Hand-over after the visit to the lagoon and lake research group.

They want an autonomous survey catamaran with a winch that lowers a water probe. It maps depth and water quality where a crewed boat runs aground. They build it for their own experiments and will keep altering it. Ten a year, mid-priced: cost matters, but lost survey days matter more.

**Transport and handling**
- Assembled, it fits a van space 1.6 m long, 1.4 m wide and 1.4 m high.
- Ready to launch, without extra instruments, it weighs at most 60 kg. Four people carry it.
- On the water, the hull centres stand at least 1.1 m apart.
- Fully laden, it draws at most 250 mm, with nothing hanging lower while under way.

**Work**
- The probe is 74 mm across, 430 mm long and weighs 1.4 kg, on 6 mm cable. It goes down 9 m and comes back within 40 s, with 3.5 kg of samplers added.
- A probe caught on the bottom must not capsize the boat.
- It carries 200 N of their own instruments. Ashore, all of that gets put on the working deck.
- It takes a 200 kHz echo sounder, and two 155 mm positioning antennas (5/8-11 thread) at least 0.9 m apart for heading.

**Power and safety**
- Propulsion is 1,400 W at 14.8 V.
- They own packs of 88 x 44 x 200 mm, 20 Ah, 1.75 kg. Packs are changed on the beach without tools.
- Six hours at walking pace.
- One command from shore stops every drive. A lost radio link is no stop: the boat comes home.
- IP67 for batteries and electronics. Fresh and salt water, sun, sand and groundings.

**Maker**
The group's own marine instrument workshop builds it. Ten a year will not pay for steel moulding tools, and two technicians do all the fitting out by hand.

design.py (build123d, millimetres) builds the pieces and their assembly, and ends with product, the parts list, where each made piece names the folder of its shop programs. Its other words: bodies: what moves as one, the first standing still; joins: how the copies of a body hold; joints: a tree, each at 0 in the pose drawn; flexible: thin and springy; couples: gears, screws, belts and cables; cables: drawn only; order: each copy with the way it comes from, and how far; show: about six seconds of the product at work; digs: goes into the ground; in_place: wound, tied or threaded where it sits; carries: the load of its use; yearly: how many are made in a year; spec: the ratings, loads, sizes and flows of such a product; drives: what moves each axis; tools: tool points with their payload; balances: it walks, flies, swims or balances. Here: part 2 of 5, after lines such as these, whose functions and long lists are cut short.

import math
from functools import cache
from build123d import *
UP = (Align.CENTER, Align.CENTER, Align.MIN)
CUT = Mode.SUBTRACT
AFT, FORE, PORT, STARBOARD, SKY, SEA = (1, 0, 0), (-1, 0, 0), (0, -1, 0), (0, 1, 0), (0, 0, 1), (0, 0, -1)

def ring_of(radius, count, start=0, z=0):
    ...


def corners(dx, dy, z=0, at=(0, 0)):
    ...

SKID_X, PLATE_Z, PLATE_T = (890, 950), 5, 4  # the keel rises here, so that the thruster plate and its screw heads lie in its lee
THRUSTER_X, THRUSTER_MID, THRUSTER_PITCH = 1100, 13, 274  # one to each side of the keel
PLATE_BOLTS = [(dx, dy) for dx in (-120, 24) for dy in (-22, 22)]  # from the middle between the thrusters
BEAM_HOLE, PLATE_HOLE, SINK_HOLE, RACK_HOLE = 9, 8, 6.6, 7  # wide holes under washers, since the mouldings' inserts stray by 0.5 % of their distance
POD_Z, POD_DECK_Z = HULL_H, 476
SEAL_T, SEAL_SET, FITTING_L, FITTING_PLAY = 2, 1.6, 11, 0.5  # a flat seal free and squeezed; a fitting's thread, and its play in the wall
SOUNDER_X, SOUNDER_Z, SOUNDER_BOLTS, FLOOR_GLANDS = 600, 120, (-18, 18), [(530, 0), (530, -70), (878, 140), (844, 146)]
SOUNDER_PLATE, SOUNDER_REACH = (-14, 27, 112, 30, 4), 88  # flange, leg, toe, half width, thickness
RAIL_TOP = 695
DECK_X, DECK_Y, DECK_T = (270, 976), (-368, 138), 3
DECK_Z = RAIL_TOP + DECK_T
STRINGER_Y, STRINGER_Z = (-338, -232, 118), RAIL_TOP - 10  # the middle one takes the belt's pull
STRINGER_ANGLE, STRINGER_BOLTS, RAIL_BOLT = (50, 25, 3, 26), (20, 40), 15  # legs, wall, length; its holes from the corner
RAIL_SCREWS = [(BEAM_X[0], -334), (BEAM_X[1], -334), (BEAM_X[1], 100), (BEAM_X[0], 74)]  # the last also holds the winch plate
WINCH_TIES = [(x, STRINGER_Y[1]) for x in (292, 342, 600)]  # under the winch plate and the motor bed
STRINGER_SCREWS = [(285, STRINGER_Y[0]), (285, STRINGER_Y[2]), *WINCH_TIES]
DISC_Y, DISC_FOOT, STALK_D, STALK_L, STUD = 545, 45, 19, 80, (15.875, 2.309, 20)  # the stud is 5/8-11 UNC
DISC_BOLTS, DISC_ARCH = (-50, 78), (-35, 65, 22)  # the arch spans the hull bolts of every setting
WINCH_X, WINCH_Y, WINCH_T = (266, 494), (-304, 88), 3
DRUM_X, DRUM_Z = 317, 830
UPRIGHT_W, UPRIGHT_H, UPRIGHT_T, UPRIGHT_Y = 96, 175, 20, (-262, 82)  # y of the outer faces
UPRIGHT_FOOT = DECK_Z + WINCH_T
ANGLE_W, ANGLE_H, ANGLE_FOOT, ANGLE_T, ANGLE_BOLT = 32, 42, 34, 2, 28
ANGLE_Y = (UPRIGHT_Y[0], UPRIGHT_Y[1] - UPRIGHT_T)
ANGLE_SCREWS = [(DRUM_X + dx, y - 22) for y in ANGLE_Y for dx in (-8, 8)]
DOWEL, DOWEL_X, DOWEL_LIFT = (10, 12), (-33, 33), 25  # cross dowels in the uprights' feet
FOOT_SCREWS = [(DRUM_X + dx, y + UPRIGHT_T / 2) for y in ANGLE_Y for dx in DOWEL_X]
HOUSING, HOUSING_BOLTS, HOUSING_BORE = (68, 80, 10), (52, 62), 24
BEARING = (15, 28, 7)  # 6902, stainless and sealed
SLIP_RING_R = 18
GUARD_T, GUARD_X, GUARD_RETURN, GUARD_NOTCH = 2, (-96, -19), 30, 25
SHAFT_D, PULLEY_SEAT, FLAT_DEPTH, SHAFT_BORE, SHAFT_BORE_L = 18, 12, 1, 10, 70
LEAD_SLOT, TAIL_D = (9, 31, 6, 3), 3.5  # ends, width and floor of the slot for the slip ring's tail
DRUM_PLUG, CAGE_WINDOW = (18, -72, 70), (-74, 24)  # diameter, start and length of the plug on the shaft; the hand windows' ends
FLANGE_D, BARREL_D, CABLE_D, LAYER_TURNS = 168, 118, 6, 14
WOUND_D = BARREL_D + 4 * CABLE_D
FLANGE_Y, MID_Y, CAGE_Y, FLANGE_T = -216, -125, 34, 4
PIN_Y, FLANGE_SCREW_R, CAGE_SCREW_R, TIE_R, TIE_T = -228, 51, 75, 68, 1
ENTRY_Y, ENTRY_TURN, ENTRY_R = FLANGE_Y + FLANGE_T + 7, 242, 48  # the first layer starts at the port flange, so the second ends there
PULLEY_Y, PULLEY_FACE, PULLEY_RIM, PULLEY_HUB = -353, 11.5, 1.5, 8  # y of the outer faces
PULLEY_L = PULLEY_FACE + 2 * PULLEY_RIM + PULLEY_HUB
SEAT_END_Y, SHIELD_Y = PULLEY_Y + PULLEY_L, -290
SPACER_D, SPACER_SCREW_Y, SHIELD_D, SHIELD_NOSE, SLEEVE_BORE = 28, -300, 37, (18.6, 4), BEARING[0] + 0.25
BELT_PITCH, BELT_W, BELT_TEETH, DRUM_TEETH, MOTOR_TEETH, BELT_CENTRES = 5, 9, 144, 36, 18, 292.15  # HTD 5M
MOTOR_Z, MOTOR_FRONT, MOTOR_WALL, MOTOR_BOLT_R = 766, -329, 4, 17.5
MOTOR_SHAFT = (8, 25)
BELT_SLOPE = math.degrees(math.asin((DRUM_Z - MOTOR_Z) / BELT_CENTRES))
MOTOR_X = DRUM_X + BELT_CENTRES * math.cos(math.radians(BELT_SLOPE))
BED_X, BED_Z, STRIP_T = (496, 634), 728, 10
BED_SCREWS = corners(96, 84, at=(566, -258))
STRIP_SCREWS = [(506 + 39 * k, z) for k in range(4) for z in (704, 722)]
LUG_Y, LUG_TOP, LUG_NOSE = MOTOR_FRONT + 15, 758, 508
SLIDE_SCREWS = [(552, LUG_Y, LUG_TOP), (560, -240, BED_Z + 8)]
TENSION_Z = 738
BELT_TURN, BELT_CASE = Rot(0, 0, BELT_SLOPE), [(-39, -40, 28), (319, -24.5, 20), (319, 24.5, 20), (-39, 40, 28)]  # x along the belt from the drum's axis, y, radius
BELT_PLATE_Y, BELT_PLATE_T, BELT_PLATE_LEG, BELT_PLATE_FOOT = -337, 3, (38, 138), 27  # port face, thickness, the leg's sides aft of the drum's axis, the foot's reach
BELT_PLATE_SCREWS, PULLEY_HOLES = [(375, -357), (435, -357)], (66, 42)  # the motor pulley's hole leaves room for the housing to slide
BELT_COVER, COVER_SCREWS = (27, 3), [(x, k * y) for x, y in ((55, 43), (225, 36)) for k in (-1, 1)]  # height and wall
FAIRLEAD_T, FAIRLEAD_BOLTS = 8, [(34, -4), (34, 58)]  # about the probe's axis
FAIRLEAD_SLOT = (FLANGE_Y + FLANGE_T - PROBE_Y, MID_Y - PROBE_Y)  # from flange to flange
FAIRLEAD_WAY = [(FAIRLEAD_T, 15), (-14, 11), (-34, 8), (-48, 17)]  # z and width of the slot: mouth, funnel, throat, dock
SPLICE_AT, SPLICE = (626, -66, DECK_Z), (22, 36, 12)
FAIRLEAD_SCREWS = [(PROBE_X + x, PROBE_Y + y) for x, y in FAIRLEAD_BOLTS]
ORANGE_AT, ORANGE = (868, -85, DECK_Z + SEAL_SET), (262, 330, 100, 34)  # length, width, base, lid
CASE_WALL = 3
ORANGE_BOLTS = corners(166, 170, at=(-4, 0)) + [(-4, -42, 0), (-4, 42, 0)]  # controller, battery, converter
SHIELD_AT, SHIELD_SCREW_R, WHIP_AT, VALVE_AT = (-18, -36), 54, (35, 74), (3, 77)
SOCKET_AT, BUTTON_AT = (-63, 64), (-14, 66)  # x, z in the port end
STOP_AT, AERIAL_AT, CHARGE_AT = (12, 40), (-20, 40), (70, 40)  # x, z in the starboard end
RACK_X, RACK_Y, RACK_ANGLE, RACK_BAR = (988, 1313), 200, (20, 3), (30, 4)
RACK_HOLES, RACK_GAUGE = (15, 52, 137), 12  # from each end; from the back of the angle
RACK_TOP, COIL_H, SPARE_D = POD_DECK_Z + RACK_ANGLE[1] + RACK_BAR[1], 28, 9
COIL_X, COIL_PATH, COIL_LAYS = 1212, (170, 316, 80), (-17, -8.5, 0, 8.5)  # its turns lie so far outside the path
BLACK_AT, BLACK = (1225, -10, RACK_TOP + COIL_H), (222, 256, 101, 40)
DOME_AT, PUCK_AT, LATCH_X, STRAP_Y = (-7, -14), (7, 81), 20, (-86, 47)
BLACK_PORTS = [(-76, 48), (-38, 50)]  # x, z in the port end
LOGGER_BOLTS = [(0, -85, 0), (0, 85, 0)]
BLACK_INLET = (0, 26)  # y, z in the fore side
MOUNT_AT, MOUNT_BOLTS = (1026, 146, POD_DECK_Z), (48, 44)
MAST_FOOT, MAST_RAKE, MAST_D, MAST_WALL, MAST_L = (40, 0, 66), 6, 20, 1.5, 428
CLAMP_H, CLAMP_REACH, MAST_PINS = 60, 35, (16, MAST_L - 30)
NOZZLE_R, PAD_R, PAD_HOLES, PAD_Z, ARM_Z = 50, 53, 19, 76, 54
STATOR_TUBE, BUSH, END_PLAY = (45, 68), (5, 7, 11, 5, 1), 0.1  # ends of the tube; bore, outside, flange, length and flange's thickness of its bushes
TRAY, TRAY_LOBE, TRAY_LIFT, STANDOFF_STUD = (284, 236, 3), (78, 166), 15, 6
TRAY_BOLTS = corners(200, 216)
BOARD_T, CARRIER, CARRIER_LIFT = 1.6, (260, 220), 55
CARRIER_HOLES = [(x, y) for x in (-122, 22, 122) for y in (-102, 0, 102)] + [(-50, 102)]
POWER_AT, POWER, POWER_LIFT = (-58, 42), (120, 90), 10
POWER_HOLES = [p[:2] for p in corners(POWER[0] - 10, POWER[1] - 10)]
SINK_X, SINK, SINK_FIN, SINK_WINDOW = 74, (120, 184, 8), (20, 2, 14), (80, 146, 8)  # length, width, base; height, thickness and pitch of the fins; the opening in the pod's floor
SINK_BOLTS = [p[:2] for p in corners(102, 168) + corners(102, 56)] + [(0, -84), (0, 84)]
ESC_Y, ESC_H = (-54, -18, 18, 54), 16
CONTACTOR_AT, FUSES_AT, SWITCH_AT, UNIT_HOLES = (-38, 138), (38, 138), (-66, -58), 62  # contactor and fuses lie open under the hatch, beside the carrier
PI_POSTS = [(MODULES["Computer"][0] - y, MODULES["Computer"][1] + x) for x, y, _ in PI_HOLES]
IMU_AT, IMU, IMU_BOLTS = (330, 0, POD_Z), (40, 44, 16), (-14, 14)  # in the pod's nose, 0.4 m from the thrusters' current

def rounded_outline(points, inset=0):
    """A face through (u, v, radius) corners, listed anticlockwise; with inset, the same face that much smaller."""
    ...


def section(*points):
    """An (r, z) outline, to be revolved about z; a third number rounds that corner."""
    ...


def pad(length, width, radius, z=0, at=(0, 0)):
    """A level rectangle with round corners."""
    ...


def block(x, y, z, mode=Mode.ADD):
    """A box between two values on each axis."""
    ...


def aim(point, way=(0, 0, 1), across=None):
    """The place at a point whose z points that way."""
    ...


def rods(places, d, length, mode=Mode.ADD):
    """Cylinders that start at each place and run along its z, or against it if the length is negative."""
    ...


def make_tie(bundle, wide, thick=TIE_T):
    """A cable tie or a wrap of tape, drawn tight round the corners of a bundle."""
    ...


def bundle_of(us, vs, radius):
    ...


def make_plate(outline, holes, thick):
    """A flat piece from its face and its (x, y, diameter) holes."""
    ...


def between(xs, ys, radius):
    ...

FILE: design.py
THROUGH_BOTH = ANGLE_SCREWS + FAIRLEAD_SCREWS + FOOT_SCREWS


def make_deck():
    holes = [(x, y, 6.6) for x, y in RAIL_SCREWS] + [(x, y, 5.5) for x, y in STRINGER_SCREWS + THROUGH_BOTH + BELT_PLATE_SCREWS] + [(x, y, 4.5) for x, y, _ in BED_SCREWS]
    return make_plate(between(DECK_X, DECK_Y, 3), holes + [(ORANGE_AT[0] + x, ORANGE_AT[1] + y, 5.5) for x, y, _ in ORANGE_BOLTS], DECK_T)


def make_winch_plate():
    return make_plate(between(WINCH_X, WINCH_Y, 3), [(*RAIL_SCREWS[3], 6.6)] + [(x, y, 5.5) for x, y in THROUGH_BOTH] + [(x, y, 11) for x, y in WINCH_TIES[:2]], WINCH_T)


ANGLE_DRILLS = [(aim((x, STRINGER_ANGLE[2], k * (STRINGER_Z - RAIL_TOP + 15)), STARBOARD), 5.5) for x in STRINGER_BOLTS for k in (-1, 1)] + [(aim((STRINGER_ANGLE[2], RAIL_BOLT, 0), AFT), 6.6)]


def make_stringer_angle():
    """Its long leg lies along a stringer, and is drilled for either hand; z = 0 is the rail's slot."""
    long, short, t, high = STRINGER_ANGLE
    with BuildPart() as angle:
        extrude(rounded_outline([(x, y, 0) for x, y in ((0, 0), (long, 0), (long, t), (t, t), (t, short), (0, short))]), high / 2, both=True)
        for place, d in ANGLE_DRILLS:
            rods([place], d, -t, CUT)
    return angle.part


def make_disc_bracket():
    """Stands on two slot nuts of its own in the aft beam; -y is outboard."""
    outer, inner, crown = DISC_ARCH
    arch = [(outer, 0, 0), (outer, 8, 0), (outer + 14, crown, 10), (inner - 14, crown, 10), (inner, 8, 0), (inner, 0, 0)]
    with BuildPart() as bracket:
        extrude(Plane.YZ * rounded_outline([(-72, 0, 0), *arch, (92, 0, 0), (92, 12, 2), (62, DISC_FOOT, 6), (-32, DISC_FOOT, 6), (-72, 16, 2)]), 15, both=True)
        rods([(0, y, 0) for y in DISC_BOLTS], 6.6, DISC_FOOT, CUT)
        for y, way in zip(DISC_BOLTS, (-1, 1)):  # pockets for the screws, open to the ends
            extrude(pad(16, 48, 7, 10, (0, y + 16 * way)), DISC_FOOT, mode=CUT)
        rods([(0, 0, 0)], 9, DISC_FOOT, CUT)
        revolve(section((0, 0), (8.5, 0), (8.5, DISC_FOOT - 15), (0, DISC_FOOT - 15)), Axis.Z, mode=CUT)
    return bracket.part


def make_stalk():
    d, pitch, long = STUD
    r, top = STALK_D / 2, STALK_L + long
    with BuildPart() as stalk:
        revolve(section((0, 0), (r - 0.5, 0), (r, 0.5), (r, STALK_L), (6.2, STALK_L), (6.2, STALK_L + 4), (d / 2, STALK_L + 4), (d / 2, top - 1.5), (d / 2 - 1.5, top), (0, top)), Axis.Z)
        rods([(0, 0, 0)], 8, 18, CUT)
        rods([(0, 0, 0)], 6.8, 24, CUT)
    return stalk.part


def make_disc_antenna():
    with BuildPart() as disc:
        revolve(section((0, STUD[2] + 2), (STUD[0] / 2, STUD[2] + 2), (STUD[0] / 2, 0), (17, 0), (19, 16), (58, 26), (77, 40, 2), (77.5, 46, 2), (70, 52, 20), (40, 65, 80), (0, 67)), Axis.Z)
        rods([(28, 26, 24)], 13, -18)  # TNC socket
    return disc.part


def make_sounder_bracket():
    """A Z of sheet: flange under the pod at z = 0, leg, foot."""
    (front, leg, toe, half, t), drop = SOUNDER_PLATE, POD_Z - SOUNDER_Z
    with BuildPart() as bracket:
        extrude(section((front, 0), (front, -t), (leg, -t, t), (leg, -drop, 2 * t), (toe, -drop), (toe, t - drop), (leg + t, t - drop, t), (leg + t, 0, 2 * t)), half, both=True)
        rods([(0, y, 0) for y in SOUNDER_BOLTS], 5.5, -t, CUT)
        rods([(SOUNDER_REACH, 0, -drop)], 21, t, CUT)
    return bracket.part


def make_sounder():
    with BuildPart() as sounder:
        revolve(section((0, -60), (30, -60, 3), (30, 0, 6), (10, 0), (10, 24), (9, 24), (8.5, 36), (0, 36)), Axis.Z)
    return sounder.part


# ---------------------------------------------------------------- thrusters: z runs aft from the nose, the pad lies toward +y
ARM_PLACES = [aim((x, y, ARM_Z), (x, y, 0)) for x, y, _ in ring_of(NOZZLE_R, 4, 45)]
PAD_PLACES = [aim((x, PAD_R, z), STARBOARD) for x, z, _ in corners(PAD_HOLES, PAD_HOLES, at=(0, PAD_Z))]


BLADE = [(-0.5, -0.3), (-0.15, -1), (0.15, -1), (0.5, -0.3), (0.5, 0.3), (0.15, 1), (-0.15, 1), (-0.5, 0.3)]  # share of the chord, thickness


def make_nozzle():
    with BuildPart() as nozzle:
        revolve(section((45, 48, 1.5), (NOZZLE_R, 48, 1.5), (NOZZLE_R, 62), (46, 94, 1), (42, 94, 1), (40, 76, 30), (40, 64), (45, 62)), Axis.Z)
        revolve(section((18, 78), (20.5, 78), (20.5, 92, 30), (4, 117, 3), (0, 117), (0, 110), (18, 90)), Axis.Z)  # tail cone
        with Locations(*[Pos(0, 0, 87) * Rot(0, 0, a) * Pos(31, 0, 0) for a in (0, 90, 180, 270)]):
            Box(23, 2.5, 9)
        extrude(Plane.XZ.offset(-PAD_R) * pad(30, 30, 6, at=(0, PAD_Z)), 11, dir=PORT)
        rods(PAD_PLACES, 3, -7, CUT)
        rods(ARM_PLACES, 3.4, -6, CUT)
    return nozzle.part


def make_stator_base():
    with BuildPart() as base:
        (fore, aft), bore = STATOR_TUBE, BUSH[1] / 2
        revolve(section((bore, fore), (7.5, fore), (7.5, 39), (9, 39), (9, fore), (18.5, fore), (18.5, 39), (20.5, 39), (20.5, 54), (18.5, 54), (18.5, 48), (5, 48), (5, aft), (bore, aft)), Axis.Z)
        for a in (45, 135, 225, 315):
            extrude(Rot(0, 0, a) * section((20, 39.5), (38, 48.5), (41, 49), (41, 58), (38, 57), (20, 53.5)), 2, both=True)
        rods([p * Pos(0, 0, -5.1) for p in ARM_PLACES], 8, -8)
        rods([p * Pos(0, 0, -5.1) for p in ARM_PLACES], 3, -7.5, CUT)
        revolve(section((44.99, 40), (60, 40), (60, 70), (44.99, 70)), Axis.Z, mode=CUT)
    return base.part


def make_nose_cone():
    with BuildPart() as cone:
        revolve(section((0, 0), (8, 1, 8), (20.5, 17, 22), (20.5, 39), (18.5, 39), (18.5, 20), (0, 12)), Axis.Z)
        rods([(-14, 0, 0), (14, 0, 0)], 6, 14, CUT)
    return cone.part


def make_stator():
    with BuildPart() as stator:
        revolve(section((5, 56), (8, 56), (8, 67), (5, 67)), Axis.Z)
        with Locations(*[Pos(0, 0, 61.5) * Rot(0, 0, 30 * k) * Pos(11, 0, 0) for k in range(12)]):  # wound teeth
            Box(6.6, 3.6, 11)
    return stator.part


def make_thruster_bush():
    """Its flange takes the thrust: the rotor's boss going ahead, the collar going astern."""
    bore, outside, flange, long, thick = BUSH
    with BuildPart() as bush:
        revolve(section((bore / 2, -long), (outside / 2, -long), (outside / 2, 0), (flange / 2, 0), (flange / 2, thick), (bore / 2, thick)), Axis.Z)
    return bush.part


def make_rotor():
    boss = STATOR_TUBE[1] + BUSH[4] + END_PLAY
    with BuildPart() as rotor:
        revolve(section((0, 36), (2.47, 36), (2.47, boss), (BUSH[2] / 2, boss), (BUSH[2] / 2, 70), (17, 70), (17, 55), (18.2, 55), (18.2, 73), (0, 73)), Axis.Z)
        with Locations(*[Pos(0, 0, 61.5) * Rot(0, 0, 360 * k / 14) * Pos(16.1, 0, 0) for k in range(14)]):  # magnets
            Box(2.2, 5, 11)
    return rotor.part


def make_propeller(hand):
    with BuildPart(mode=Mode.PRIVATE) as blade:
        for r, chord, pitch in ((17, 18, 36), (29, 24, 25), (39, 16, 19)):
            with BuildSketch(Plane.YZ.offset(r)):
                with Locations((0, 68)):
                    Polygon(*[(u * chord, v) for u, v in BLADE], align=None, rotation=hand * pitch)
        loft()
    with BuildPart() as propeller:
        add([Rot(0, 0, turn) * blade.part for turn in (20, 140, 260)])
        Cylinder(38, 200, mode=Mode.INTERSECT)
        rods([(0, 0, 55)], 42, 21)
        rods([(0, 0, 55)], 36.4, 18, CUT)
    return propeller.part


def make_grid():
    """The guard before a nozzle; its tabs take the arm screws."""
    with BuildPart() as grid:
        for r, z in ((23, 22), (31.5, 29), (40, 36)):
            revolve(section((r, z), (r + 2.2, z), (r + 2.2, z + 4), (r, z + 4)), Axis.Z)
        revolve(section((47.5, 43), (52.2, 43), (52.2, 47.6), (47.5, 47.6)), Axis.Z)
        for k in range(8):
            extrude(Rot(0, 0, 22.5 + 45 * k) * section((23.5, 22.3), (25, 22.3), (50, 43.2), (50, 47), (48, 47), (23.5, 26)), 1.1, both=True)
        for a in (45, 135, 225, 315):
            extrude(Rot(0, 0, a) * section((NOZZLE_R, 44), (NOZZLE_R + 2, 44), (NOZZLE_R + 2, 60), (NOZZLE_R, 60)), 5, both=True)
        rods(ARM_PLACES, 3.4, 3, CUT)
    return grid.part


PAD_SCREWS = [(x, y) for k in (-1, 1) for x, y, _ in corners(PAD_HOLES, PAD_HOLES, at=(0, k * THRUSTER_PITCH / 2))]
PAD_SINK = (3.4, 6.8)  # hole, countersink


def make_thruster_plate():
    """A swept skid under the keel, on whose tips the thrusters stand; it takes the ground before they do."""
    tip = THRUSTER_PITCH / 2 + 20
    half = [(-138, 32, 12), (-40, tip, 25), (22, tip, 10), (40, 36, 12)]
    with BuildPart() as plate:
        extrude(rounded_outline([(x, -y, r) for x, y, r in half] + half[::-1]), PLATE_T)
        extrude(pad(72, 50, 15, at=(-32, 0)), PLATE_T, mode=CUT)
        rods(PLATE_BOLTS, PLATE_HOLE, PLATE_T, CUT)
        with Locations(*[aim((*at, 0), SEA) for at in PAD_SCREWS]):
            CounterSinkHole(PAD_SINK[0] / 2, PAD_SINK[1] / 2, PLATE_T, 90)
    return plate.part


# ---------------------------------------------------------------- winch; turning pieces have z along the boat's y, and the same values
DOWEL_SEATS, DOWEL_DEPTH = [(x, UPRIGHT_FOOT - DRUM_Z + DOWEL_LIFT, 0) for x in DOWEL_X], (UPRIGHT_T + DOWEL[1]) / 2
FOOT_HOLES, FOOT_HOLE_L = [aim((x, UPRIGHT_FOOT - DRUM_Z, UPRIGHT_T / 2), PORT) for x in DOWEL_X], DOWEL_LIFT + 12


def make_upright():
    """Marine plywood. Lies flat: y is up, and the drum's axis is at the origin."""
    foot = UPRIGHT_FOOT - DRUM_Z
    holes = [(0, 0, 24), (0, foot + ANGLE_BOLT, 6.5)] + [(x, y, 4.5) for x, y, _ in corners(*HOUSING_BOLTS)]
    with BuildPart() as upright:
        block((-UPRIGHT_W / 2, UPRIGHT_W / 2), (foot, foot + UPRIGHT_H), (0, UPRIGHT_T))
        for x, y, d in holes:
            rods([(x, y, 0)], d, UPRIGHT_T, CUT)
        rods(DOWEL_SEATS, DOWEL[0] + 0.2, DOWEL_DEPTH, CUT)
        rods(FOOT_HOLES, 5.5, -FOOT_HOLE_L, CUT)
    return upright.part


def make_angle():
    with BuildPart() as angle:
        extrude(Plane.YZ * rounded_outline([(-ANGLE_FOOT, 0, 0), (0, 0, 4), (0, ANGLE_H, 0), (-ANGLE_T, ANGLE_H, 0), (-ANGLE_T, ANGLE_T, 2), (-ANGLE_FOOT, ANGLE_T, 0)]), ANGLE_W / 2, both=True)
        fillet(angle.edges().filter_by(Axis.Y).group_by(Axis.Z)[-1], 8)
        rods([aim((0, 0, ANGLE_BOLT), PORT)] + [aim((x - DRUM_X, y - ANGLE_Y[0], 0)) for x, y in ANGLE_SCREWS[:2]], 6.4, ANGLE_T, CUT)
    return angle.part


def make_fairlead():
    """A slot as long as the spool: the cable hangs plumb from each turn and lays itself, kept off the deck's edge and ahead of the pod's shoulder. The probe's plug docks in its underside."""
    start, end = FAIRLEAD_SLOT
    with BuildPart() as fairlead:
        extrude(between((-12, FAIRLEAD_BOLTS[0][0] + 8), (start - 12, end + 12), 8), FAIRLEAD_T)
        extrude(between((-11, 11), (start - 11, end + 11), 10), FAIRLEAD_WAY[-1][0])
        for z, wide in FAIRLEAD_WAY:
            with BuildSketch(Plane.XY.offset(z)):
                with Locations((0, (start + end) / 2)):
                    SlotCenterToCenter(end - start, wide, rotation=90)
        loft(mode=CUT)
        rods(FAIRLEAD_BOLTS, 5.5, FAIRLEAD_T, CUT)
    return fairlead.part


def make_splice():
    """Joins the leads of motor and slip ring into one."""
    with BuildPart() as splice:
        extrude(pad(*SPLICE[:2], 5), SPLICE[2])
        fillet(splice.faces().sort_by(Axis.Z)[-1].edges(), 3)
    return splice.part


def make_bearing_housing():
    """z = 0 lies on the upright."""
    with BuildPart() as housing:
        extrude(pad(*HOUSING[:2], 8), HOUSING[2])
        rods([(0, 0, 0)], HOUSING_BORE, HOUSING[2], CUT)
        revolve(section((0, 0), (BEARING[1] / 2 + 0.4, 0), (BEARING[1] / 2, 0.4), (BEARING[1] / 2, BEARING[2]), (0, BEARING[2])), Axis.Z, mode=CUT)
        rods(corners(*HOUSING_BOLTS), 4.5, HOUSING[2], CUT)
        rods(ring_of(SLIP_RING_R, 3), 3, HOUSING[2], CUT)
    return housing.part


def make_guard():
    """Lies on a bearing housing, and turns in before the drum."""
    (front, back), t = GUARD_X, GUARD_T
    with BuildPart() as guard:
        extrude(section((back, 0), (back, t), (front, t, 2 * t), (front, -GUARD_RETURN), (front + t, -GUARD_RETURN), (front + t, 0, t)), HOUSING[1] / 2, both=True)
        rods([(0, 0, 0)], 2 * GUARD_NOTCH, t, CUT)
        rods(corners(*HOUSING_BOLTS)[:2], 4.5, t, CUT)
    return guard.part


SHAFT_STEPS = [(PULLEY_SEAT - 0.02, PULLEY_Y + 1), (BEARING[0] + 0.01, SEAT_END_Y + 1), (SHAFT_D, UPRIGHT_Y[0]), (BEARING[0] + 0.01, UPRIGHT_Y[1])]  # diameter, start
SHAFT_END, SHAFT_FLAT = UPRIGHT_Y[1] + BEARING[2], (PULLEY_Y + 13, SEAT_END_Y)


def make_drum_shaft():
    with BuildPart() as shaft:
        for (d, start), end in zip(SHAFT_STEPS, [y for _, y in SHAFT_STEPS[1:]] + [SHAFT_END]):
            rods([(0, 0, start)], d, end - start)
        chamfer([e for k in (0, -1) for e in shaft.faces().sort_by(Axis.Z)[k].edges()], 0.5)
        rods([(0, 0, PULLEY_Y + 1)], 5, 12, CUT)
        rods([(0, 0, PULLEY_Y + 1)], 4.2, 16, CUT)
        floor = SHAFT_END - SHAFT_BORE_L
        revolve(section((0, floor - 1.8), (SHAFT_BORE / 2, floor), (SHAFT_BORE / 2, SHAFT_END), (0, SHAFT_END)), Axis.Z, mode=CUT)
        block((PULLEY_SEAT / 2 - FLAT_DEPTH, 10), (-6, 6), SHAFT_FLAT, CUT)
        rods([aim((-10, 0, PIN_Y), AFT)], 4, 20, CUT)
        start, end, wide, floor = LEAD_SLOT
        with BuildSketch(Plane.YZ.offset(floor)):
            with Locations((0, (start + end) / 2)):
                SlotOverall(end - start, wide, rotation=90)
        extrude(amount=SHAFT_D, mode=CUT)
    return shaft.part


SPACER_SCREW = aim((0, -SPACER_D / 2, SPACER_SCREW_Y - SEAT_END_Y), PORT)


def make_pulley_spacer():
    with BuildPart() as spacer:
        r, rim, long = SLEEVE_BORE / 2, SPACER_D / 2, SHIELD_Y - SEAT_END_Y
        revolve(section((r, 0), (rim - 0.5, 0), (rim, 0.5), (rim, long - 0.5), (rim - 0.5, long), (r, long)), Axis.Z)
        rods([SPACER_SCREW], 5, -rim, CUT)
    return spacer.part


SHIELD_L = UPRIGHT_Y[0] - BEARING[2] - SHIELD_Y


def make_bearing_shield():
    """Turns with the shaft, and throws spray off the bearing."""
    with BuildPart() as shield:
        r, rim, nose, step = SLEEVE_BORE / 2, SHIELD_D / 2, SHIELD_NOSE[0] / 2, SHIELD_L - SHIELD_NOSE[1]
        revolve(section((r, 0), (rim - 1, 0), (rim, 1), (rim, step), (nose, step), (nose, SHIELD_L), (r, SHIELD_L)), Axis.Z)
    return shield.part


def sector(r0, r1, start, end, z):
    """A window between two radii and two angles."""
    at = lambda r, a: (r * math.cos(math.radians(a)), r * math.sin(math.radians(a)))
    with BuildSketch(Plane.XY.offset(z), mode=Mode.PRIVATE) as window:
        with BuildLine():
            for r in (r0, r1):
                ThreePointArc(at(r, start), at(r, (start + end) / 2), at(r, end))
            for a in (start, end):
                Line(at(r0, a), at(r1, a))
        make_face()
        fillet(window.vertices(), 2)
    return window.sketch


HUB_R = SHAFT_D / 2 + 0.2  # a printed bore slides on the shaft


def make_drum_flange():
    r, back = FLANGE_D / 2, FLANGE_Y + FLANGE_T
    with BuildPart() as flange:
        revolve(section((HUB_R, PIN_Y - 10), (17, PIN_Y - 10), (17, FLANGE_Y, 3), (r - 6, FLANGE_Y), (r - 5, FLANGE_Y - 2), (r, FLANGE_Y - 2, 1), (r, back, 1), (HUB_R, back)), Axis.Z)
        for a in (0, 90, 180, 270):
            extrude(sector(64, 71, a + 17, a + 73, FLANGE_Y), FLANGE_T, dir=SKY, mode=CUT)
            extrude(sector(24, 47, a + 20, a + 70, FLANGE_Y), FLANGE_T, dir=SKY, mode=CUT)
        rods(ring_of(FLANGE_SCREW_R, 4, 0, FLANGE_Y), 4.5, FLANGE_T, CUT)
        rods(ring_of(TIE_R, 4, 0, FLANGE_Y), 4, FLANGE_T, CUT)  # for cable ties
        rods([aim((-20, 0, PIN_Y), AFT)], 4.3, 40, CUT)
    return flange.part


def make_flange_tie():
    """Holds the cable's inner end to the flange."""
    r, eye, back = FLANGE_D / 2, TIE_R + 1.5, FLANGE_Y + FLANGE_T
    return make_tie([(eye, FLANGE_Y, 0), (r - 5, FLANGE_Y - 2, 0), (r, FLANGE_Y - 2, 0), (r, back, 0), (eye, back, 0)], 2.5)

def make_spool():
    r, start, end = BARREL_D / 2, FLANGE_Y + FLANGE_T, MID_Y + FLANGE_T
    with BuildPart() as spool:
        revolve(section((r - 3, start), (r, start), (r, MID_Y), (FLANGE_D / 2, MID_Y, 1), (FLANGE_D / 2, end, 1), (HUB_R + 0.2, end), (HUB_R + 0.2, MID_Y), (r - 3, MID_Y)), Axis.Z)
        rods(ring_of(FLANGE_SCREW_R, 4, 0, start), 11, 22)
        rods(ring_of(FLANGE_SCREW_R, 4, 0, start), 3.3, 18, CUT)
        rods(ring_of(CAGE_SCREW_R, 4, 0, MID_Y), 3.9, FLANGE_T, CUT)
        rods([(26, 0, MID_Y)], 26, FLANGE_T, CUT)  # the cable's way to the hub
        rods([Rot(0, 0, ENTRY_TURN) * aim((ENTRY_R, 0, ENTRY_Y), PORT)], 9, r, CUT)  # it enters the barrel at a slant
    return spool.part


def make_cage():
    """The hub that holds the cable's plug, inside four bars and a hand ring."""
    start, r, can = MID_Y + FLANGE_T, FLANGE_D / 2, 60
    with BuildPart() as cage:
        revolve(section((can - 2.5, start), (can, start), (can, CAGE_Y, 5), (14, CAGE_Y), (14, CAGE_Y + 14), (HUB_R, CAGE_Y + 14), (HUB_R, CAGE_Y - 3), (can - 2.5, CAGE_Y - 3, 2.5)), Axis.Z)
        revolve(section((r - 11, CAGE_Y - 6, 1), (r, CAGE_Y - 6, 2), (r, CAGE_Y, 2), (r - 11, CAGE_Y, 1)), Axis.Z)
        for a in (0, 90, 180, 270):
            extrude(sector(71, 77, a - 13, a + 13, start), CAGE_Y - 3 - start, dir=SKY)
            extrude(Rot(0, 0, a) * section((can - 1, start), (73, start), (73, CAGE_Y - 6), (can - 1, CAGE_Y - 6)), 1.5, both=True)
        for a in (0, 90):  # hand windows
            extrude(sector(can - 6, can + 6, a + 9, a + 81, CAGE_WINDOW[0]), CAGE_WINDOW[1] - CAGE_WINDOW[0], dir=SKY, mode=CUT)
        rods(ring_of(CAGE_SCREW_R, 4, 0, start), 9, 18)
        rods(ring_of(CAGE_SCREW_R, 4, 0, start), 2.7, 15, CUT)
    return cage.part


def make_drum_plug():
    """The probe cable's bare end is threaded in, and goes to screw terminals in this plug; its socket is on the slip ring's tail."""
    r, long = DRUM_PLUG[0] / 2, DRUM_PLUG[2]
    with BuildPart() as plug:
        revolve(section((0, 0), (r - 3, 0), (r, 6), (r, long / 2 - 1), (r - 2, long / 2 - 1), (r - 2, long / 2 + 1), (r, long / 2 + 1), (r, long - 6), (r - 4, long), (0, long)), Axis.Z)
    return plug.part


def make_plug_tie():
    r = SHAFT_D / 2
    return make_tie(bundle_of((-r, r + DRUM_PLUG[0]), (-r, r), r - 0.1), 3.6)


def make_wound_cable():
    start = FLANGE_Y + FLANGE_T + TIE_T
    step = (MID_Y - start) / LAYER_TURNS
    with BuildPart() as cable:
        with BuildSketch(Plane.XZ):
            with Locations((BARREL_D / 2, start + 0.2)):
                Rectangle((WOUND_D - BARREL_D - CABLE_D) / 2 + 1, MID_Y - start - 0.4, align=Align.MIN)
            with Locations(*[((WOUND_D - CABLE_D) / 2, start + step * (k + 0.5)) for k in range(LAYER_TURNS)]):
                Circle(CABLE_D / 2 - 0.1)
        revolve(axis=Axis.Z)
    return cable.part


def make_slip_ring():
    with BuildPart() as ring:
        revolve(section((4.2, 0), (22, 0), (22, 2.5), (11, 2.5), (11, 28, 1), (0, 28), (0, 20), (4.2, 20)), Axis.Z)
        rods(ring_of(SLIP_RING_R, 3), 3.4, 2.5, CUT)
    return ring.part


def make_slip_ring_rotor():
    with BuildPart() as rotor:
        revolve(section((2.6, -12), (3.9, -12), (3.9, -2), (4.15, -2), (4.15, 19.95), (0, 19.95), (0, 10), (2.6, 10)), Axis.Z)
    return rotor.part


PITCH_R = [teeth * BELT_PITCH / (2 * math.pi) for teeth in (DRUM_TEETH, MOTOR_TEETH)]
BELT_LEAN = math.asin((PITCH_R[0] - PITCH_R[1]) / BELT_CENTRES)
BELT_RUN, BELT_LAND = BELT_CENTRES * math.cos(BELT_LEAN), 0.57
BELT_WRAP = PITCH_R[1] * (math.pi - 2 * BELT_LEAN)
GROOVE_START = [BELT_LEAN - math.pi / 2 + (2 * BELT_RUN + BELT_WRAP) / PITCH_R[0], math.pi / 2 - BELT_LEAN + BELT_RUN / PITCH_R[1]]


def belt_point(s, out):
    """The point s along the belt from the top of the drum pulley, and that far outside its pitch line."""
    if s < BELT_RUN:
        x, angle, r, run = 0, math.pi / 2 - BELT_LEAN, PITCH_R[0], s
    elif s < 2 * BELT_RUN + BELT_WRAP:
        wrapped = min(s - BELT_RUN, BELT_WRAP)
        x, angle, r, run = BELT_CENTRES, math.pi / 2 - BELT_LEAN - wrapped / PITCH_R[1], PITCH_R[1], s - BELT_RUN - wrapped
    else:
        x, angle, r, run = 0, GROOVE_START[0] - s / PITCH_R[0], PITCH_R[0], 0
    return x + (r + out) * math.cos(angle) + run * math.sin(angle), (r + out) * math.sin(angle) - run * math.cos(angle)


def make_belt():
    tooth, cover = [(-1.4, 0), (-1.2, -1.2), (-0.55, -1.85), (0.55, -1.85), (1.2, -1.2), (1.4, 0)], 1.2
    back = [belt_point(s, cover) for s in (0, BELT_RUN, BELT_RUN + BELT_WRAP, 2 * BELT_RUN + BELT_WRAP)]
    with BuildPart() as belt:
        with BuildSketch():
            with BuildLine():
                Line(back[0], back[1])
                ThreePointArc(back[1], (BELT_CENTRES + PITCH_R[1] + cover, 0), back[2])
                Line(back[2], back[3])
                ThreePointArc(back[3], (-PITCH_R[0] - cover, 0), back[0])
            make_face()
            Polygon(*[belt_point((k + 0.5) * BELT_PITCH + s, out - BELT_LAND + 0.02) for k in range(BELT_TEETH) for s, out in tooth][::-1], align=None, mode=CUT)
        extrude(amount=BELT_W / 2, both=True)
    return belt.part


def make_pulley(which, bore, hub, set_screw):
    """z = 0 is the outer face; the set screw comes in along x."""
    teeth, tip = (DRUM_TEETH, MOTOR_TEETH)[which], PITCH_R[which] - BELT_LAND
    back = PULLEY_L - PULLEY_HUB
    with BuildPart() as pulley:
        rods([(0, 0, PULLEY_RIM)], 2 * tip, PULLEY_FACE)
        rods(ring_of(tip - 0.5, teeth, math.degrees(GROOVE_START[which]) + 180 / teeth + BELT_SLOPE, PULLEY_RIM), 3.4, PULLEY_FACE, CUT)
        rods([(0, 0, 0), (0, 0, back - PULLEY_RIM)], 2 * tip + 5.5, PULLEY_RIM)
        rods([(0, 0, back)], hub, PULLEY_HUB)
        revolve(section((tip - 6, 0), (tip - 3, 0), (tip - 3, 0.8), (tip - 6, 0.8)), Axis.Z, mode=CUT)
        rods([(0, 0, 0)], bore, PULLEY_L, CUT)
        rods([aim((0, 0, PULLEY_L - PULLEY_HUB / 2), AFT)], set_screw, hub, CUT)
    return pulley.part


def cover_ears():
    """Where the belt's cover is screwed to its plate."""
    return [pad(14, 24, 6, at=(x, y - math.copysign(5, y))) for x, y in COVER_SCREWS]


def make_belt_plate():
    """Stands on the deck behind the belt, in the drum's x and y; z = 0 is its port face."""
    t, (fore, aft), foot = BELT_PLATE_T, BELT_PLATE_LEG, DRUM_Z - DECK_Z
    with BuildPart() as plate:
        for outline in (rounded_outline(BELT_CASE), *cover_ears()):
            extrude(BELT_TURN * outline, t, dir=SKY)
        extrude(Plane.YZ.offset(fore) * rounded_outline([(20, 0, 0), (foot - t, 0, t), (foot - t, -BELT_PLATE_FOOT, 0), (foot, -BELT_PLATE_FOOT, 0), (foot, t, 2 * t), (20, t, 0)]), aft - fore, dir=AFT)
        for x, d in zip((0, BELT_CENTRES), PULLEY_HOLES):
            rods([BELT_TURN * Pos(x, 0, 0)], d, t, CUT)
        rods([BELT_TURN * Pos(*p) for p in COVER_SCREWS], 3, t, CUT)
        rods([aim((x - DRUM_X, foot, y - BELT_PLATE_Y), PORT) for x, y in BELT_PLATE_SCREWS], 5.5, t, CUT)
    return plate.part


def make_belt_cover():
    """x runs along the belt from the drum's axis, and z = 0 lies on the belt plate."""
    high, t = BELT_COVER
    with BuildPart() as cover:
        extrude(rounded_outline(BELT_CASE), high, dir=SEA)
        for ear in cover_ears():
            extrude(ear, t, dir=SEA)
        extrude(rounded_outline(BELT_CASE, t), high - t, dir=SEA, mode=CUT)
        rods([(x, y, 0) for x, y in COVER_SCREWS], 3.4, -t, CUT)
        rods([aim((299, 15, -high / 2), STARBOARD)], 5, 20, CUT)  # drain
    return cover.part


def make_gear_motor():
    """z = 0 is the gearbox's face."""
    with BuildPart() as motor:
        revolve(section((4.05, -2.5), (12.5, -2.5), (12.5, 0), (21, 0), (21, 48), (20, 48), (20, 52), (21, 52), (21, 106), (0, 106), (0, 12), (4.05, 12)), Axis.Z)
        rods(ring_of(MOTOR_BOLT_R, 4), 4, 8, CUT)
    return motor.part


def make_motor_cover():
    with BuildPart() as cover:
        extrude(pad(46, 56, 5, 106), 28)
        fillet(cover.faces().sort_by(Axis.Z)[-1].edges(), 2)
    return cover.part


MOTOR_FACE = MOTOR_FRONT + MOTOR_WALL


def make_motor_shaft():
    with BuildPart() as shaft:
        d, long = MOTOR_SHAFT
        rods([(0, 0, -long)], d - 0.02, long + 11.95)
        block((d / 2 - FLAT_DEPTH, d), (-d, d), (-long, -5), CUT)
    return shaft.part


def make_motor_housing():
    """About the motor's axis, with y = 0 at its front."""
    floor, long = BED_Z - MOTOR_Z, 104
    lug = [(x - MOTOR_X, y - MOTOR_FRONT, z - MOTOR_Z) for x, y, z in SLIDE_SCREWS]
    with BuildPart() as housing:
        block((-30, 30), (0, long), (floor, 30))
        block((-26, 26), (MOTOR_WALL, long), (floor + 6, 26), CUT)
        block((25, 31), (16, 76), (-14, 18), CUT)  # window
        reach = MOTOR_X - LUG_NOSE
        extrude(pad(reach - 27, 28, 12, floor, (-(reach + 27) / 2, lug[0][1])), LUG_TOP - BED_Z)
        block((-45, -28), (1, 29), (floor, LUG_TOP - MOTOR_Z))
        extrude(pad(30, 22, 5, floor, (-42, lug[1][1])), lug[1][2] - floor)
        with BuildSketch(Plane.XY.offset(floor)):  # slots that let the belt be tensioned
            with Locations(*[p[:2] for p in lug], (lug[0][0] - 28, lug[0][1]), (lug[0][0] - 13, lug[0][1])):
                SlotOverall(10, 4.5)
        extrude(amount=LUG_TOP - BED_Z, mode=CUT)
        rods([aim((0, 0, 0), STARBOARD)], 12, MOTOR_WALL, CUT)
        rods([aim((0, MOTOR_WALL, 0), PORT)], 25.4, 2.7, CUT)  # centres the gearbox
        rods([aim((x, 0, z), STARBOARD) for x, z, _ in ring_of(MOTOR_BOLT_R, 4)], 4.5, MOTOR_WALL, CUT)
    return housing.part


def make_motor_bed():
    """In the deck's x and y, standing on z = 0."""
    high = BED_Z - DECK_Z
    with BuildPart() as bed:
        extrude(Plane.XZ.offset(-MOTOR_FRONT) * rounded_outline([(x, z, 0) for x, z in ((BED_X[0], 0), (BED_X[1], 0), (BED_X[1], high), (BED_X[0], high))]), 110, dir=STARBOARD)
        extrude(Plane.XZ.offset(-MOTOR_FRONT - 22) * rounded_outline([(x, z, 0) for x, z in ((BED_X[0], 0), (BED_X[1] + 12, 0), (BED_X[1] + 12, 8), (BED_X[1], high - 8), (BED_X[0], high - 8))]), 127, dir=STARBOARD)
        block((BED_X[0], BED_X[0] + 9), (LUG_Y - 13, LUG_Y + 13), (high, LUG_TOP - DECK_Z - 6))  # ear for the tension screw
        rods([aim((BED_X[0], LUG_Y, TENSION_Z - DECK_Z), AFT)], 5, 9, CUT)
        rods([(x, y, high) for x, y, _ in SLIDE_SCREWS], 5, -14, CUT)
        rods(BED_SCREWS, 3.3, 16, CUT)
        rods([WINCH_TIES[2]], 11, high, CUT)
        rods([aim((x, MOTOR_FRONT, z - DECK_Z), STARBOARD) for x, z in STRIP_SCREWS], 2.3, 12, CUT)
    return bed.part


def make_guide_strip():
    """Lies flat; y is the height above the deck."""
    return make_plate(between(BED_X, (0, BED_Z - DECK_Z + 4), 1), [(x, z - DECK_Z, 3.2) for x, z in STRIP_SCREWS], STRIP_T)


def make_probe():
    """z = 0 is the top of its body."""
    with BuildPart() as probe:
        revolve(section((0, -130), (34, -130), (34, -420), (0, -420), (0, -430), (37, -430, 4), (37, -135), (36.5, -135), (36.5, -66), (35.5, -65), (36.5, -64), (36.5, 0, 2), (0, 0)), Axis.Z)
        for turn in (20, 110):
            with BuildSketch(Plane.XZ.rotated((0, 0, turn))):
                with Locations((0, -205), (0, -325)):
                    SlotOverall(80, 20, rotation=90)
            extrude(amount=40, both=True, mode=CUT)
        rods([(24, 4, 0)], 20, 55)  # pressure sensor
        rods([aim((x, y, z), (x, y, 0)) for x, y, _ in ring_of(36, 3, -25) for z in (-12, -56)], 6, 1.2)
    return probe.part


def make_probe_plug():
    """The cable's plug and grip, which carry the probe."""
    with BuildPart() as plug:
        revolve(section((0, 0), (11, 0), (11, 52, 2), (7, 54), (5, 88), (0, 88)), Axis.Z)
    return plug.part


def make_probe_sensors():
    with BuildPart() as sensors:
        rods([(0, 0, -130)], 60, -4)
        for place, long in zip(ring_of(19, 5, -70, -134), (110, 150, 175, 130, 160)):
            rods([place], 14, -long)
    return sensors.part


# ---------------------------------------------------------------- cases: x = y = 0 in the middle, z = 0 under the base
def shell(case, corner, lid, edge):
    """A case's base, or its lid, before rims and ribs."""
    long, wide, base, top = case
    with BuildPart(mode=Mode.PRIVATE) as tub:
        extrude(pad(long, wide, corner, base), top if lid else -base)
        faces = tub.faces().sort_by(Axis.Z)
        fillet(faces[-1 if lid else 0].edges(), edge)
        offset(amount=-CASE_WALL, openings=tub.faces().sort_by(Axis.Z)[0 if lid else -1])
    return tub.part


def rim(case, corner, out, z):
    with BuildSketch(Plane.XY.offset(z), mode=Mode.PRIVATE) as band:
        RectangleRounded(case[0] + 2 * out, case[1] + 2 * out, corner + out)
        RectangleRounded(case[0] - 2, case[1] - 2, corner - 1, mode=CUT)
    return band.sketch


def ribs(points, ys, thick, sides=(0, 180)):
    """Ribs of one (x, z) outline at each y, on the aft side and turned to the others."""
    for turn in sides:
        for y in ys:
            extrude(Rot(0, 0, turn) * Pos(0, y, 0) * section(*points), thick / 2, both=True)


ORANGE_RIBS = (-136, -98, 98, 136)
HINGE_PIN, HINGE = (6, 284), (ORANGE[0] / 2 + 12, ORANGE[2] + 7)  # diameter and length; x and z


def make_orange_base():
    long, wide, base, _ = ORANGE
    x = long / 2
    with BuildPart() as case:
        add(shell(ORANGE, 26, False, 6))
        extrude(rim(ORANGE, 26, 9, base), -6)
        extrude(rim(ORANGE, 26, 5, base), -18)
        ribs([(x - 1.5, 6), (x + 9, 6), (x + 9, 34), (x + 20, 48), (x + 20, base), (x - 1.5, base)], ORANGE_RIBS, 4)
        block((x, x + 18), (-136, 136), (base - 5, base))
        rods(ORANGE_BOLTS, 5.5, CASE_WALL, CUT)
        for (u, z), d in ((SOCKET_AT, 20), (BUTTON_AT, 19)):
            rods([aim((u, -wide / 2, z), PORT)], d + FITTING_PLAY, -CASE_WALL, CUT)
        rods([aim((u, wide / 2, z), STARBOARD) for u, z in (STOP_AT, AERIAL_AT, CHARGE_AT)], 12 + FITTING_PLAY, -CASE_WALL, CUT)
    return case.part


def make_orange_lid():
    long, wide, base, lid = ORANGE
    x, top = long / 2, base + lid
    with BuildPart() as case:
        add(shell(ORANGE, 26, True, 10))
        extrude(rim(ORANGE, 26, 9, base), 8)
        ribs([(x - 1.5, base), (x + 20, base), (x + 20, top - 8, 12), (x - 4, top + 2, 10), (x - 26, top + 2), (x - 26, top - 1.5), (x - 7, top - 1.5)], ORANGE_RIBS, 4)
        for k in (-1, 1):  # stacking ribs, and two sunk fields that run out to the edges
            for length, at in ((132, (0, k * 117)), (16, (-112, k * 117)), (16, (112, k * 117))):
                extrude(pad(length, 4, 1.5, top - 1, at), 3)
            extrude(pad(84, 188, 16, top, (k * 114, 0)), -1.2, mode=CUT)
        block((x - 2, x + 7), (-68, 68), (base + 1, top - 12))  # the hinge's stop
        rods([aim((HINGE[0], y, HINGE[1]), STARBOARD) for y in (-140, *range(-90, 90, 26), 125)], 13, 15)  # hinge knuckles
        rods([aim((HINGE[0], -HINGE_PIN[1] / 2, HINGE[1]), STARBOARD)], *HINGE_PIN, CUT)
        rods([(SHIELD_AT[0] + u, SHIELD_AT[1] + v, top) for u, v, _ in ring_of(SHIELD_SCREW_R, 4, 35)], 4.5, -CASE_WALL, CUT)
        for at, d in ((SHIELD_AT, 12), (WHIP_AT, 6), (VALVE_AT, 12)):
            rods([(*at, top)], d + FITTING_PLAY, -CASE_WALL, CUT)
    return case.part


def make_orange_handle():
    x = -ORANGE[0] / 2
    with BuildPart() as grip:
        extrude(pad(110, 150, 16, 58, (x - 22, 0)), 20)
        extrude(pad(110, 118, 8, 58, (x, 0)), 20, mode=CUT)
        extrude(pad(110, 138, 12, 78, (x - 16, 0)) - pad(110, 130, 9, 78, (x - 12, 0)), -3, mode=CUT)
        block((x, 0), (-90, 90), (0, 100), CUT)
    return grip.part


def make_orange_latch():
    with BuildPart() as latch:
        extrude(section((9, -34), (17, -34, 3), (18, 16, 6), (0, 22), (0, 14), (9, 12)), 16.5, both=True)
    return latch.part


def make_shield_ring():
    return make_plate(disc_of(63), [(0, 0, 60)] + [(x, y, 4.5) for x, y, _ in ring_of(SHIELD_SCREW_R, 4, 35)], 5)


def disc_of(radius):
    with BuildSketch(mode=Mode.PRIVATE) as disc:
        Circle(radius)
    return disc.sketch


def make_sensor_shield():
    """Louvres under two cones, which shade the air sensor."""
    with BuildPart() as shield:
        revolve(section((30, 0), (63, 0), (63, 6, 1), (38, 6), (38, 14), (30, 14)), Axis.Z)
        for z in (18, 30, 42):
            revolve(section((39, z), (42, z), (33, z + 10), (30, z + 10)), Axis.Z)
        revolve(section((43, 54), (46, 54), (24, 98), (21, 98)), Axis.Z)
        revolve(section((27.5, 96), (30.5, 96), (10, 138, 5), (0, 139), (0, 135), (8, 134.5)), Axis.Z)
        ribs([(31, 5), (42.5, 5), (42.5, 57), (24, 99), (24, 107), (20, 107), (20, 96), (31, 74)], (0,), 8, sides=(-10, 80, 170, 260))
        with Locations(*ring_of(SHIELD_SCREW_R, 4, 35, 6)):
            CounterSinkHole(2.25, 4.5, 6, 90)
    return shield.part


def make_turned(*points):
    """A bought round fitting, from its section."""
    with BuildPart() as fitting:
        revolve(section(*points), Axis.Z)
    return fitting.part


def make_case_unit(long, wide, high, holes, d):
    """A boxed unit with two ears, whose holes lie along y."""
    with BuildPart() as unit:
        extrude(pad(long, wide, 3), high)
        extrude(pad(min(long, 24), holes + 2.4 * d, 3), 2)
        rods([(0, k * holes / 2, 0) for k in (-1, 1)], d, 2, CUT)
    return unit.part


def make_black_base():
    long, wide, base, _ = BLACK
    x, y = long / 2, wide / 2
    with BuildPart() as case:
        add(shell(BLACK, 30, False, 12))
        extrude(rim(BLACK, 30, 12, base), -13)
        ribs([(x - 2, 16), (x + 4, 16), (x + 12, base - 13), (x - 2, base - 13)], (-63.5, 63.5), 6)
        for k in (-1, 1):
            block((LATCH_X - 21.5, LATCH_X + 21.5), (k * y, k * (y + 13)), (base - 14, base), CUT)
            for u in (-24, 24):  # latch guards
                extrude(Pos(LATCH_X + u, 0, 0) * Rot(0, 0, 90 * k) * section((y - 2, 14), (y + 4, 14), (y + 15, base - 20), (y + 15, base), (y - 2, base)), 2.5, both=True)
            extrude(pad(36, 30, 10, base - 16, (x + 2, k * (y - 14))) - pad(long - 2, wide - 2, 29, base - 16), 16)  # padlock ears
            rods([(x + 9, k * (y - 12), base)], 8, -16, CUT)
        for (u, z), d in zip(BLACK_PORTS, (12, 20)):
            rods([aim((u, -y, z), PORT)], d + FITTING_PLAY, -CASE_WALL, CUT)
        rods([aim((-x, *BLACK_INLET), FORE)], 12 + FITTING_PLAY, -CASE_WALL, CUT)
        rods(LOGGER_BOLTS, 5.5, CASE_WALL, CUT)
    return case.part


def make_black_lid():
    long, wide, base, lid = BLACK
    x, y, top = long / 2, wide / 2, base + lid
    with BuildPart() as case:
        add(shell(BLACK, 30, True, 20))
        extrude(rim(BLACK, 30, 12, base), 8)
        ribs([(x - 2, base + 1), (x + 12, base + 1), (x + 10, top - 14, 15), (x - 14, top + 3, 20), (x - 45, top + 1), (x - 45, top - 2), (x - 14, top - 2.5), (x - 2, top - 16)], (-64, 64), 5)
        ribs([(x - 2, base + 1), (x + 11, base + 1), (x + 9, top - 18, 12), (x - 14, top + 1, 12), (x - 24, top - 2), (x - 14, top - 2.5), (x - 2, top - 16)], (-99, 82, 99), 4, sides=(0,))
        ribs([(x - 2, base + 1), (x + 11, base + 1), (x + 9, top - 18, 12), (x - 14, top + 1, 12), (x - 24, top - 2), (x - 14, top - 2.5), (x - 2, top - 16)], (-99, -82, 99), 4, sides=(180,))
        for u, v, _ in corners(long - 60, wide - 60):  # gussets at the corners
            extrude(Pos(u, v, 0) * Rot(0, 0, math.degrees(math.atan2(math.copysign(1, v), math.copysign(1, u)))) * section((28, base + 1), (41, base + 1), (41, base + 9), (28, base + 24)), 2, both=True)
        extrude(pad(26, 84, 4, top, (-74, DOME_AT[1])), -1, mode=CUT)  # sunk field
        for k in (-1, 1):
            for start, end in ((-x + 30, LATCH_X - 38), (LATCH_X + 38, x - 30)):  # the rim steps up beside the latch
                extrude(Plane.YZ.offset(start) * rounded_outline([(k * v, z, 0) for v, z in ((y - 2, base + 1), (y + 12, base + 1), (y + 12, base + 12), (y - 2, base + 19))[::k]]), end - start, dir=AFT)
            block((LATCH_X - 21.5, LATCH_X + 21.5), (k * y, k * (y + 13)), (base, base + 9), CUT)
            for u in (-24, 24):
                extrude(Pos(LATCH_X + u, 0, 0) * Rot(0, 0, 90 * k) * section((y - 2, base), (y + 15, base), (y + 10, top - 16, 15), (y - 15, top + 1), (y - 15, top - 2.5), (y - 2, top - 16)), 2.5, both=True)
            extrude(pad(36, 30, 10, base, (x + 2, k * (y - 14))) - pad(long - 2, wide - 2, 29, base), 14)
            rods([(x + 9, k * (y - 12), base)], 8, 14, CUT)
        for at in (DOME_AT, PUCK_AT):
            rods([(*at, top)], 12 + FITTING_PLAY, -CASE_WALL, CUT)
    return case.part


def make_black_latch():
    """z = 0 is the case's seam, and +x points out of its wall."""
    with BuildPart() as latch:
        extrude(section((0, -58), (7, -58, 2), (13, -20), (13, 12, 5), (0, 17)), 21, both=True)
        extrude(Plane.YZ.offset(6) * pad(28, 16, 4, at=(0, -4)), 10, mode=CUT)
        extrude(Plane.YZ.offset(5) * pad(24, 28, 4, at=(0, -39)), 10, mode=CUT)
    return latch.part


def make_latch_slide():
    with BuildPart() as slide:
        extrude(Plane.YZ.offset(5) * pad(22, 26, 4, at=(0, -39)), 5)
        for z in (-46, -39, -32):
            block((10, 11.5), (-8, 8), (z - 1.5, z + 1.5))
    return slide.part


def make_black_handle():
    """Hangs aft and down from two ribs."""
    x, base = BLACK[0] / 2, BLACK[2]
    with BuildPart() as grip:
        ribs([(x, base - 32), (x + 30, base - 62, 4), (x + 48, base - 48, 6), (x + 22, base - 15, 4), (x, base - 15)], (-71, 71), 9, sides=(0,))
        rods([aim((x + 35, -76, base - 49), STARBOARD)], 24, 152)
    return grip.part


def make_puck():
    with BuildPart() as puck:
        extrude(rounded_outline([(-35, -24, 3), (38, -24, 23), (38, 24, 23), (-35, 24, 3)]), 22)
        fillet(puck.faces().sort_by(Axis.Z)[-1].edges(), 2.5)
        rods([(0, 0, 0)], 12, -FITTING_L)
    return puck.part


def make_elbow_plug():
    with BuildPart() as plug:
        revolve(section((0, -FITTING_L), (10, -FITTING_L), (10, 0), (15, 0), (15, 14), (13, 14), (13, 52, 5), (5, 52), (5, 51), (0, 51)), Axis.Z)
        rods([aim((0, 0, 38), PORT)], 23, 26)
    return plug.part


def make_strap():
    """Round the black case and under the rack's cross bars."""
    x, (base, lid) = BLACK[0] / 2, BLACK[2:]
    under = -COIL_H - RACK_BAR[1]
    bars = [RACK_X[0] + RACK_HOLES[2] - RACK_BAR[0] / 2 - BLACK_AT[0], RACK_X[1] - BLACK_AT[0]]
    path = [(bars[0], under, 0), (bars[1], under, 0), (x + 1, 2, 0), (x + 12, base - 13, 0), (x + 12, base + 8, 0), (x - 3, base + lid - 7, 0), (x - 14, base + lid, 0),
            (14 - x, base + lid, 0), (3 - x, base + lid - 7, 0), (-x - 12, base + 8, 0), (-x - 12, base - 13, 0)]
    with BuildPart() as strap:
        extrude(Plane.XZ * rounded_outline(path, -1.5), 9, both=True)
        extrude(Plane.XZ * rounded_outline(path), 9, both=True, mode=CUT)
    return strap.part


def make_strap_buckle():
    """z = 0 is the case's seam, and x = 0 the strap's outer face."""
    with BuildPart() as buckle:
        extrude(Plane.YZ * pad(20, 30, 4), 5)
        extrude(Plane.YZ.offset(2) * pad(14, 9, 2, at=(0, -7)), 3, mode=CUT)
    return buckle.part


def make_coil():
    with BuildPart() as coil:
        with BuildLine() as path:
            add(pad(*COIL_PATH).wire())
        with BuildSketch(Plane(origin=(COIL_PATH[0] / 2, 0, 0), x_dir=AFT, z_dir=PORT)):
            with Locations(*[(u, (SPARE_D + (COIL_H - SPARE_D) * k) / 2) for u in COIL_LAYS for k in range(3)]):
                Circle(SPARE_D / 2)
            with Locations((-4.25, COIL_H / 2)):
                Rectangle(25, COIL_H - SPARE_D)
        sweep(path=path.line)
    return coil.part


def make_coil_tie():
    r, half = COIL_PATH[2], SPARE_D / 2
    return make_tie(bundle_of((r + COIL_LAYS[0] - half, r + COIL_LAYS[-1] + half), (0, COIL_H), half), 3.6)


def rack_holes():
    half = (RACK_X[1] - RACK_X[0]) / 2
    return [k * (half - x) for k in (-1, 1) for x in RACK_HOLES]


def make_rack_angle():
    """Along x, its back on y = 0."""
    leg, t = RACK_ANGLE
    with BuildPart() as angle:
        extrude(Plane.YZ * rounded_outline([(y, z, 0) for y, z in ((0, 0), (leg, 0), (leg, t), (t, t), (t, leg), (0, leg))]), (RACK_X[1] - RACK_X[0]) / 2, both=True)
        rods([(x, RACK_GAUGE, 0) for x in rack_holes()], 5.5, t, CUT)
    return angle.part


RACK_BAR_L = 2 * (RACK_Y - RACK_ANGLE[1]) - 3


def make_rack_bar():
    with BuildPart() as bar:
        Box(RACK_BAR[0], RACK_BAR_L, RACK_BAR[1], align=UP)
        rods([(0, k * (RACK_Y - RACK_GAUGE), 0) for k in (-1, 1)], RACK_HOLE, RACK_BAR[1], CUT)
    return bar.part


MAST_PLACE = Pos(*MAST_FOOT) * Rot(0, MAST_RAKE, 0)


def make_mast_mount():
    with BuildPart() as mount:
        extrude(pad(MOUNT_BOLTS[0] + 14, MOUNT_BOLTS[1] + 14, 6), 7)
        revolve(Pos(-8, 0, 0) * section((0, 7), (13, 7), (13, 30), (18, 34), (18, 62, 3), (0, 62)), Axis((-8, 0, 0), SKY))
        rods([aim((-10, -16, 82), STARBOARD)], 32, 32)  # ratchet knuckle
        block((-22, 4), (-12, 12), (60, 80))
        block((-10, 30), (-11, 11), (70, 95))
        rods([aim((-10, -19, 82), STARBOARD), aim((20, -19, 80), STARBOARD)], 9, 38)
        rods([aim((-8, 0, 48), FORE)], 16, 32)  # swivel lock
        rods([MAST_PLACE * Pos(0, 0, -6)], 29, 38)
        rods([MAST_PLACE], MAST_D + 0.2, 40, CUT)
        rods([MAST_PLACE * aim((0, -20, MAST_PINS[0]), STARBOARD)], 4.5, 40, CUT)
        rods(corners(*MOUNT_BOLTS), 5.5, 7, CUT)
    return mount.part


def make_mast():
    with BuildPart() as mast:
        Cylinder(MAST_D / 2, MAST_L, align=UP)
        Cylinder(MAST_D / 2 - MAST_WALL, MAST_L, align=UP, mode=CUT)
        rods([aim((0, -MAST_D, MAST_PINS[0]), STARBOARD)], 4.5, 2 * MAST_D, CUT)
        rods([aim((0, 0, MAST_PINS[1]), STARBOARD)], 2.7, MAST_D, CUT)
    return mast.part


def make_mast_clamp():
    """z = 0 is the mast's top."""
    with BuildPart() as clamp:
        rods([(0, 0, 6)], 35, -CLAMP_H)
        rods([(-CLAMP_REACH, 0, 2)], 33, -32)
        block((-CLAMP_REACH, 0), (-11, 11), (-30, 2))
        rods([(0, 0, 0)], MAST_D + 0.4, -CLAMP_H, CUT)
        rods([(-CLAMP_REACH, 0, 2)], 16.4, -32, CUT)
        rods([aim((0, 0, MAST_PINS[1] - MAST_L), STARBOARD)], 3.9, 20, CUT)
        rods([aim((0, 15, MAST_PINS[1] - MAST_L), STARBOARD)], 8, 5, CUT)
    return clamp.part


# ---------------------------------------------------------------- electronics
def unit_holes(at):
    return [(at[0] + k * UNIT_HOLES / 2, at[1]) for k in (-1, 1)]


UNIT_SCREWS = [p for at in (CONTACTOR_AT, FUSES_AT, SWITCH_AT) for p in unit_holes(at)]
ESC_SCREWS, ESC_TAP = [p for y in ESC_Y for p in unit_holes((0, y))], (4.8, 5.8)  # depths of thread and drill
POWER_POSTS = [(POWER_AT[0] + x, POWER_AT[1] + y) for x, y in POWER_HOLES]
TRAY_TAPPED = UNIT_SCREWS + POWER_POSTS + CARRIER_HOLES


def make_tray():
    (x, y), (u, v) = [size / 2 for size in TRAY[:2]], TRAY_LOBE
    with BuildPart() as tray:
        extrude(rounded_outline([(-x, -y, 14), (x, -y, 14), (x, y, 14), (u, y, 6), (u, v, 14), (-u, v, 14), (-u, y, 6), (-x, y, 14)]), TRAY[2])
        for window in (pad(92, 62, 8, at=POWER_AT), pad(*SINK_WINDOW, at=(SINK_X, 0))):
            extrude(window, TRAY[2], mode=CUT)
        rods(TRAY_BOLTS, 5.5, TRAY[2], CUT)
        rods([(x, y, 0) for x, y in TRAY_TAPPED], 3, TRAY[2], CUT)
    return tray.part


def sink_outline():
    """The (y, z) corners of the finned profile, anticlockwise; z = 0 is its flat face."""
    (_, wide, base), (high, thick, pitch) = SINK, SINK_FIN
    fins = [[(y, -base), (y, -base - high), (y + thick, -base - high), (y + thick, -base)] for y in range(-wide // 2, wide // 2, pitch)]
    return [(wide / 2, 0), (-wide / 2, 0), *sum(fins, [])[1:-1]]


def make_heat_sink():
    """Closes the opening in the pod's floor: the speed controllers lie on its inner face, and its fins stand in the wind between the hulls."""
    with BuildPart() as sink:
        extrude(Plane.YZ * rounded_outline([(*p, 0) for p in sink_outline()]), SINK[0] / 2, both=True)
        rods(SINK_BOLTS, SINK_HOLE, -SINK[2], CUT)
        rods(ESC_SCREWS, 3, -ESC_TAP[0], CUT)
        rods(ESC_SCREWS, 2.5, -ESC_TAP[1], CUT)
    return sink.part


def make_sink_gasket():
    return make_plate(pad(*SINK[:2], 3) - pad(*SINK_WINDOW), [(x, y, SINK_HOLE) for x, y in SINK_BOLTS], SEAL_T)


def make_inertial_unit():
    with BuildPart() as unit:
        extrude(pad(*IMU[:2], 4), IMU[2])
        rods([(0, y, 0) for y in IMU_BOLTS], 4, 9, CUT)
    return unit.part


def make_carrier_board():
    return make_plate(pad(*CARRIER, 2), [(x, y, 3.2) for x, y in CARRIER_HOLES] + [(x, y, 2.7) for x, y in PI_POSTS], BOARD_T)


def make_power_board():
    return make_plate(pad(*POWER, 2), [(x, y, 3.2) for x, y in POWER_HOLES], BOARD_T)
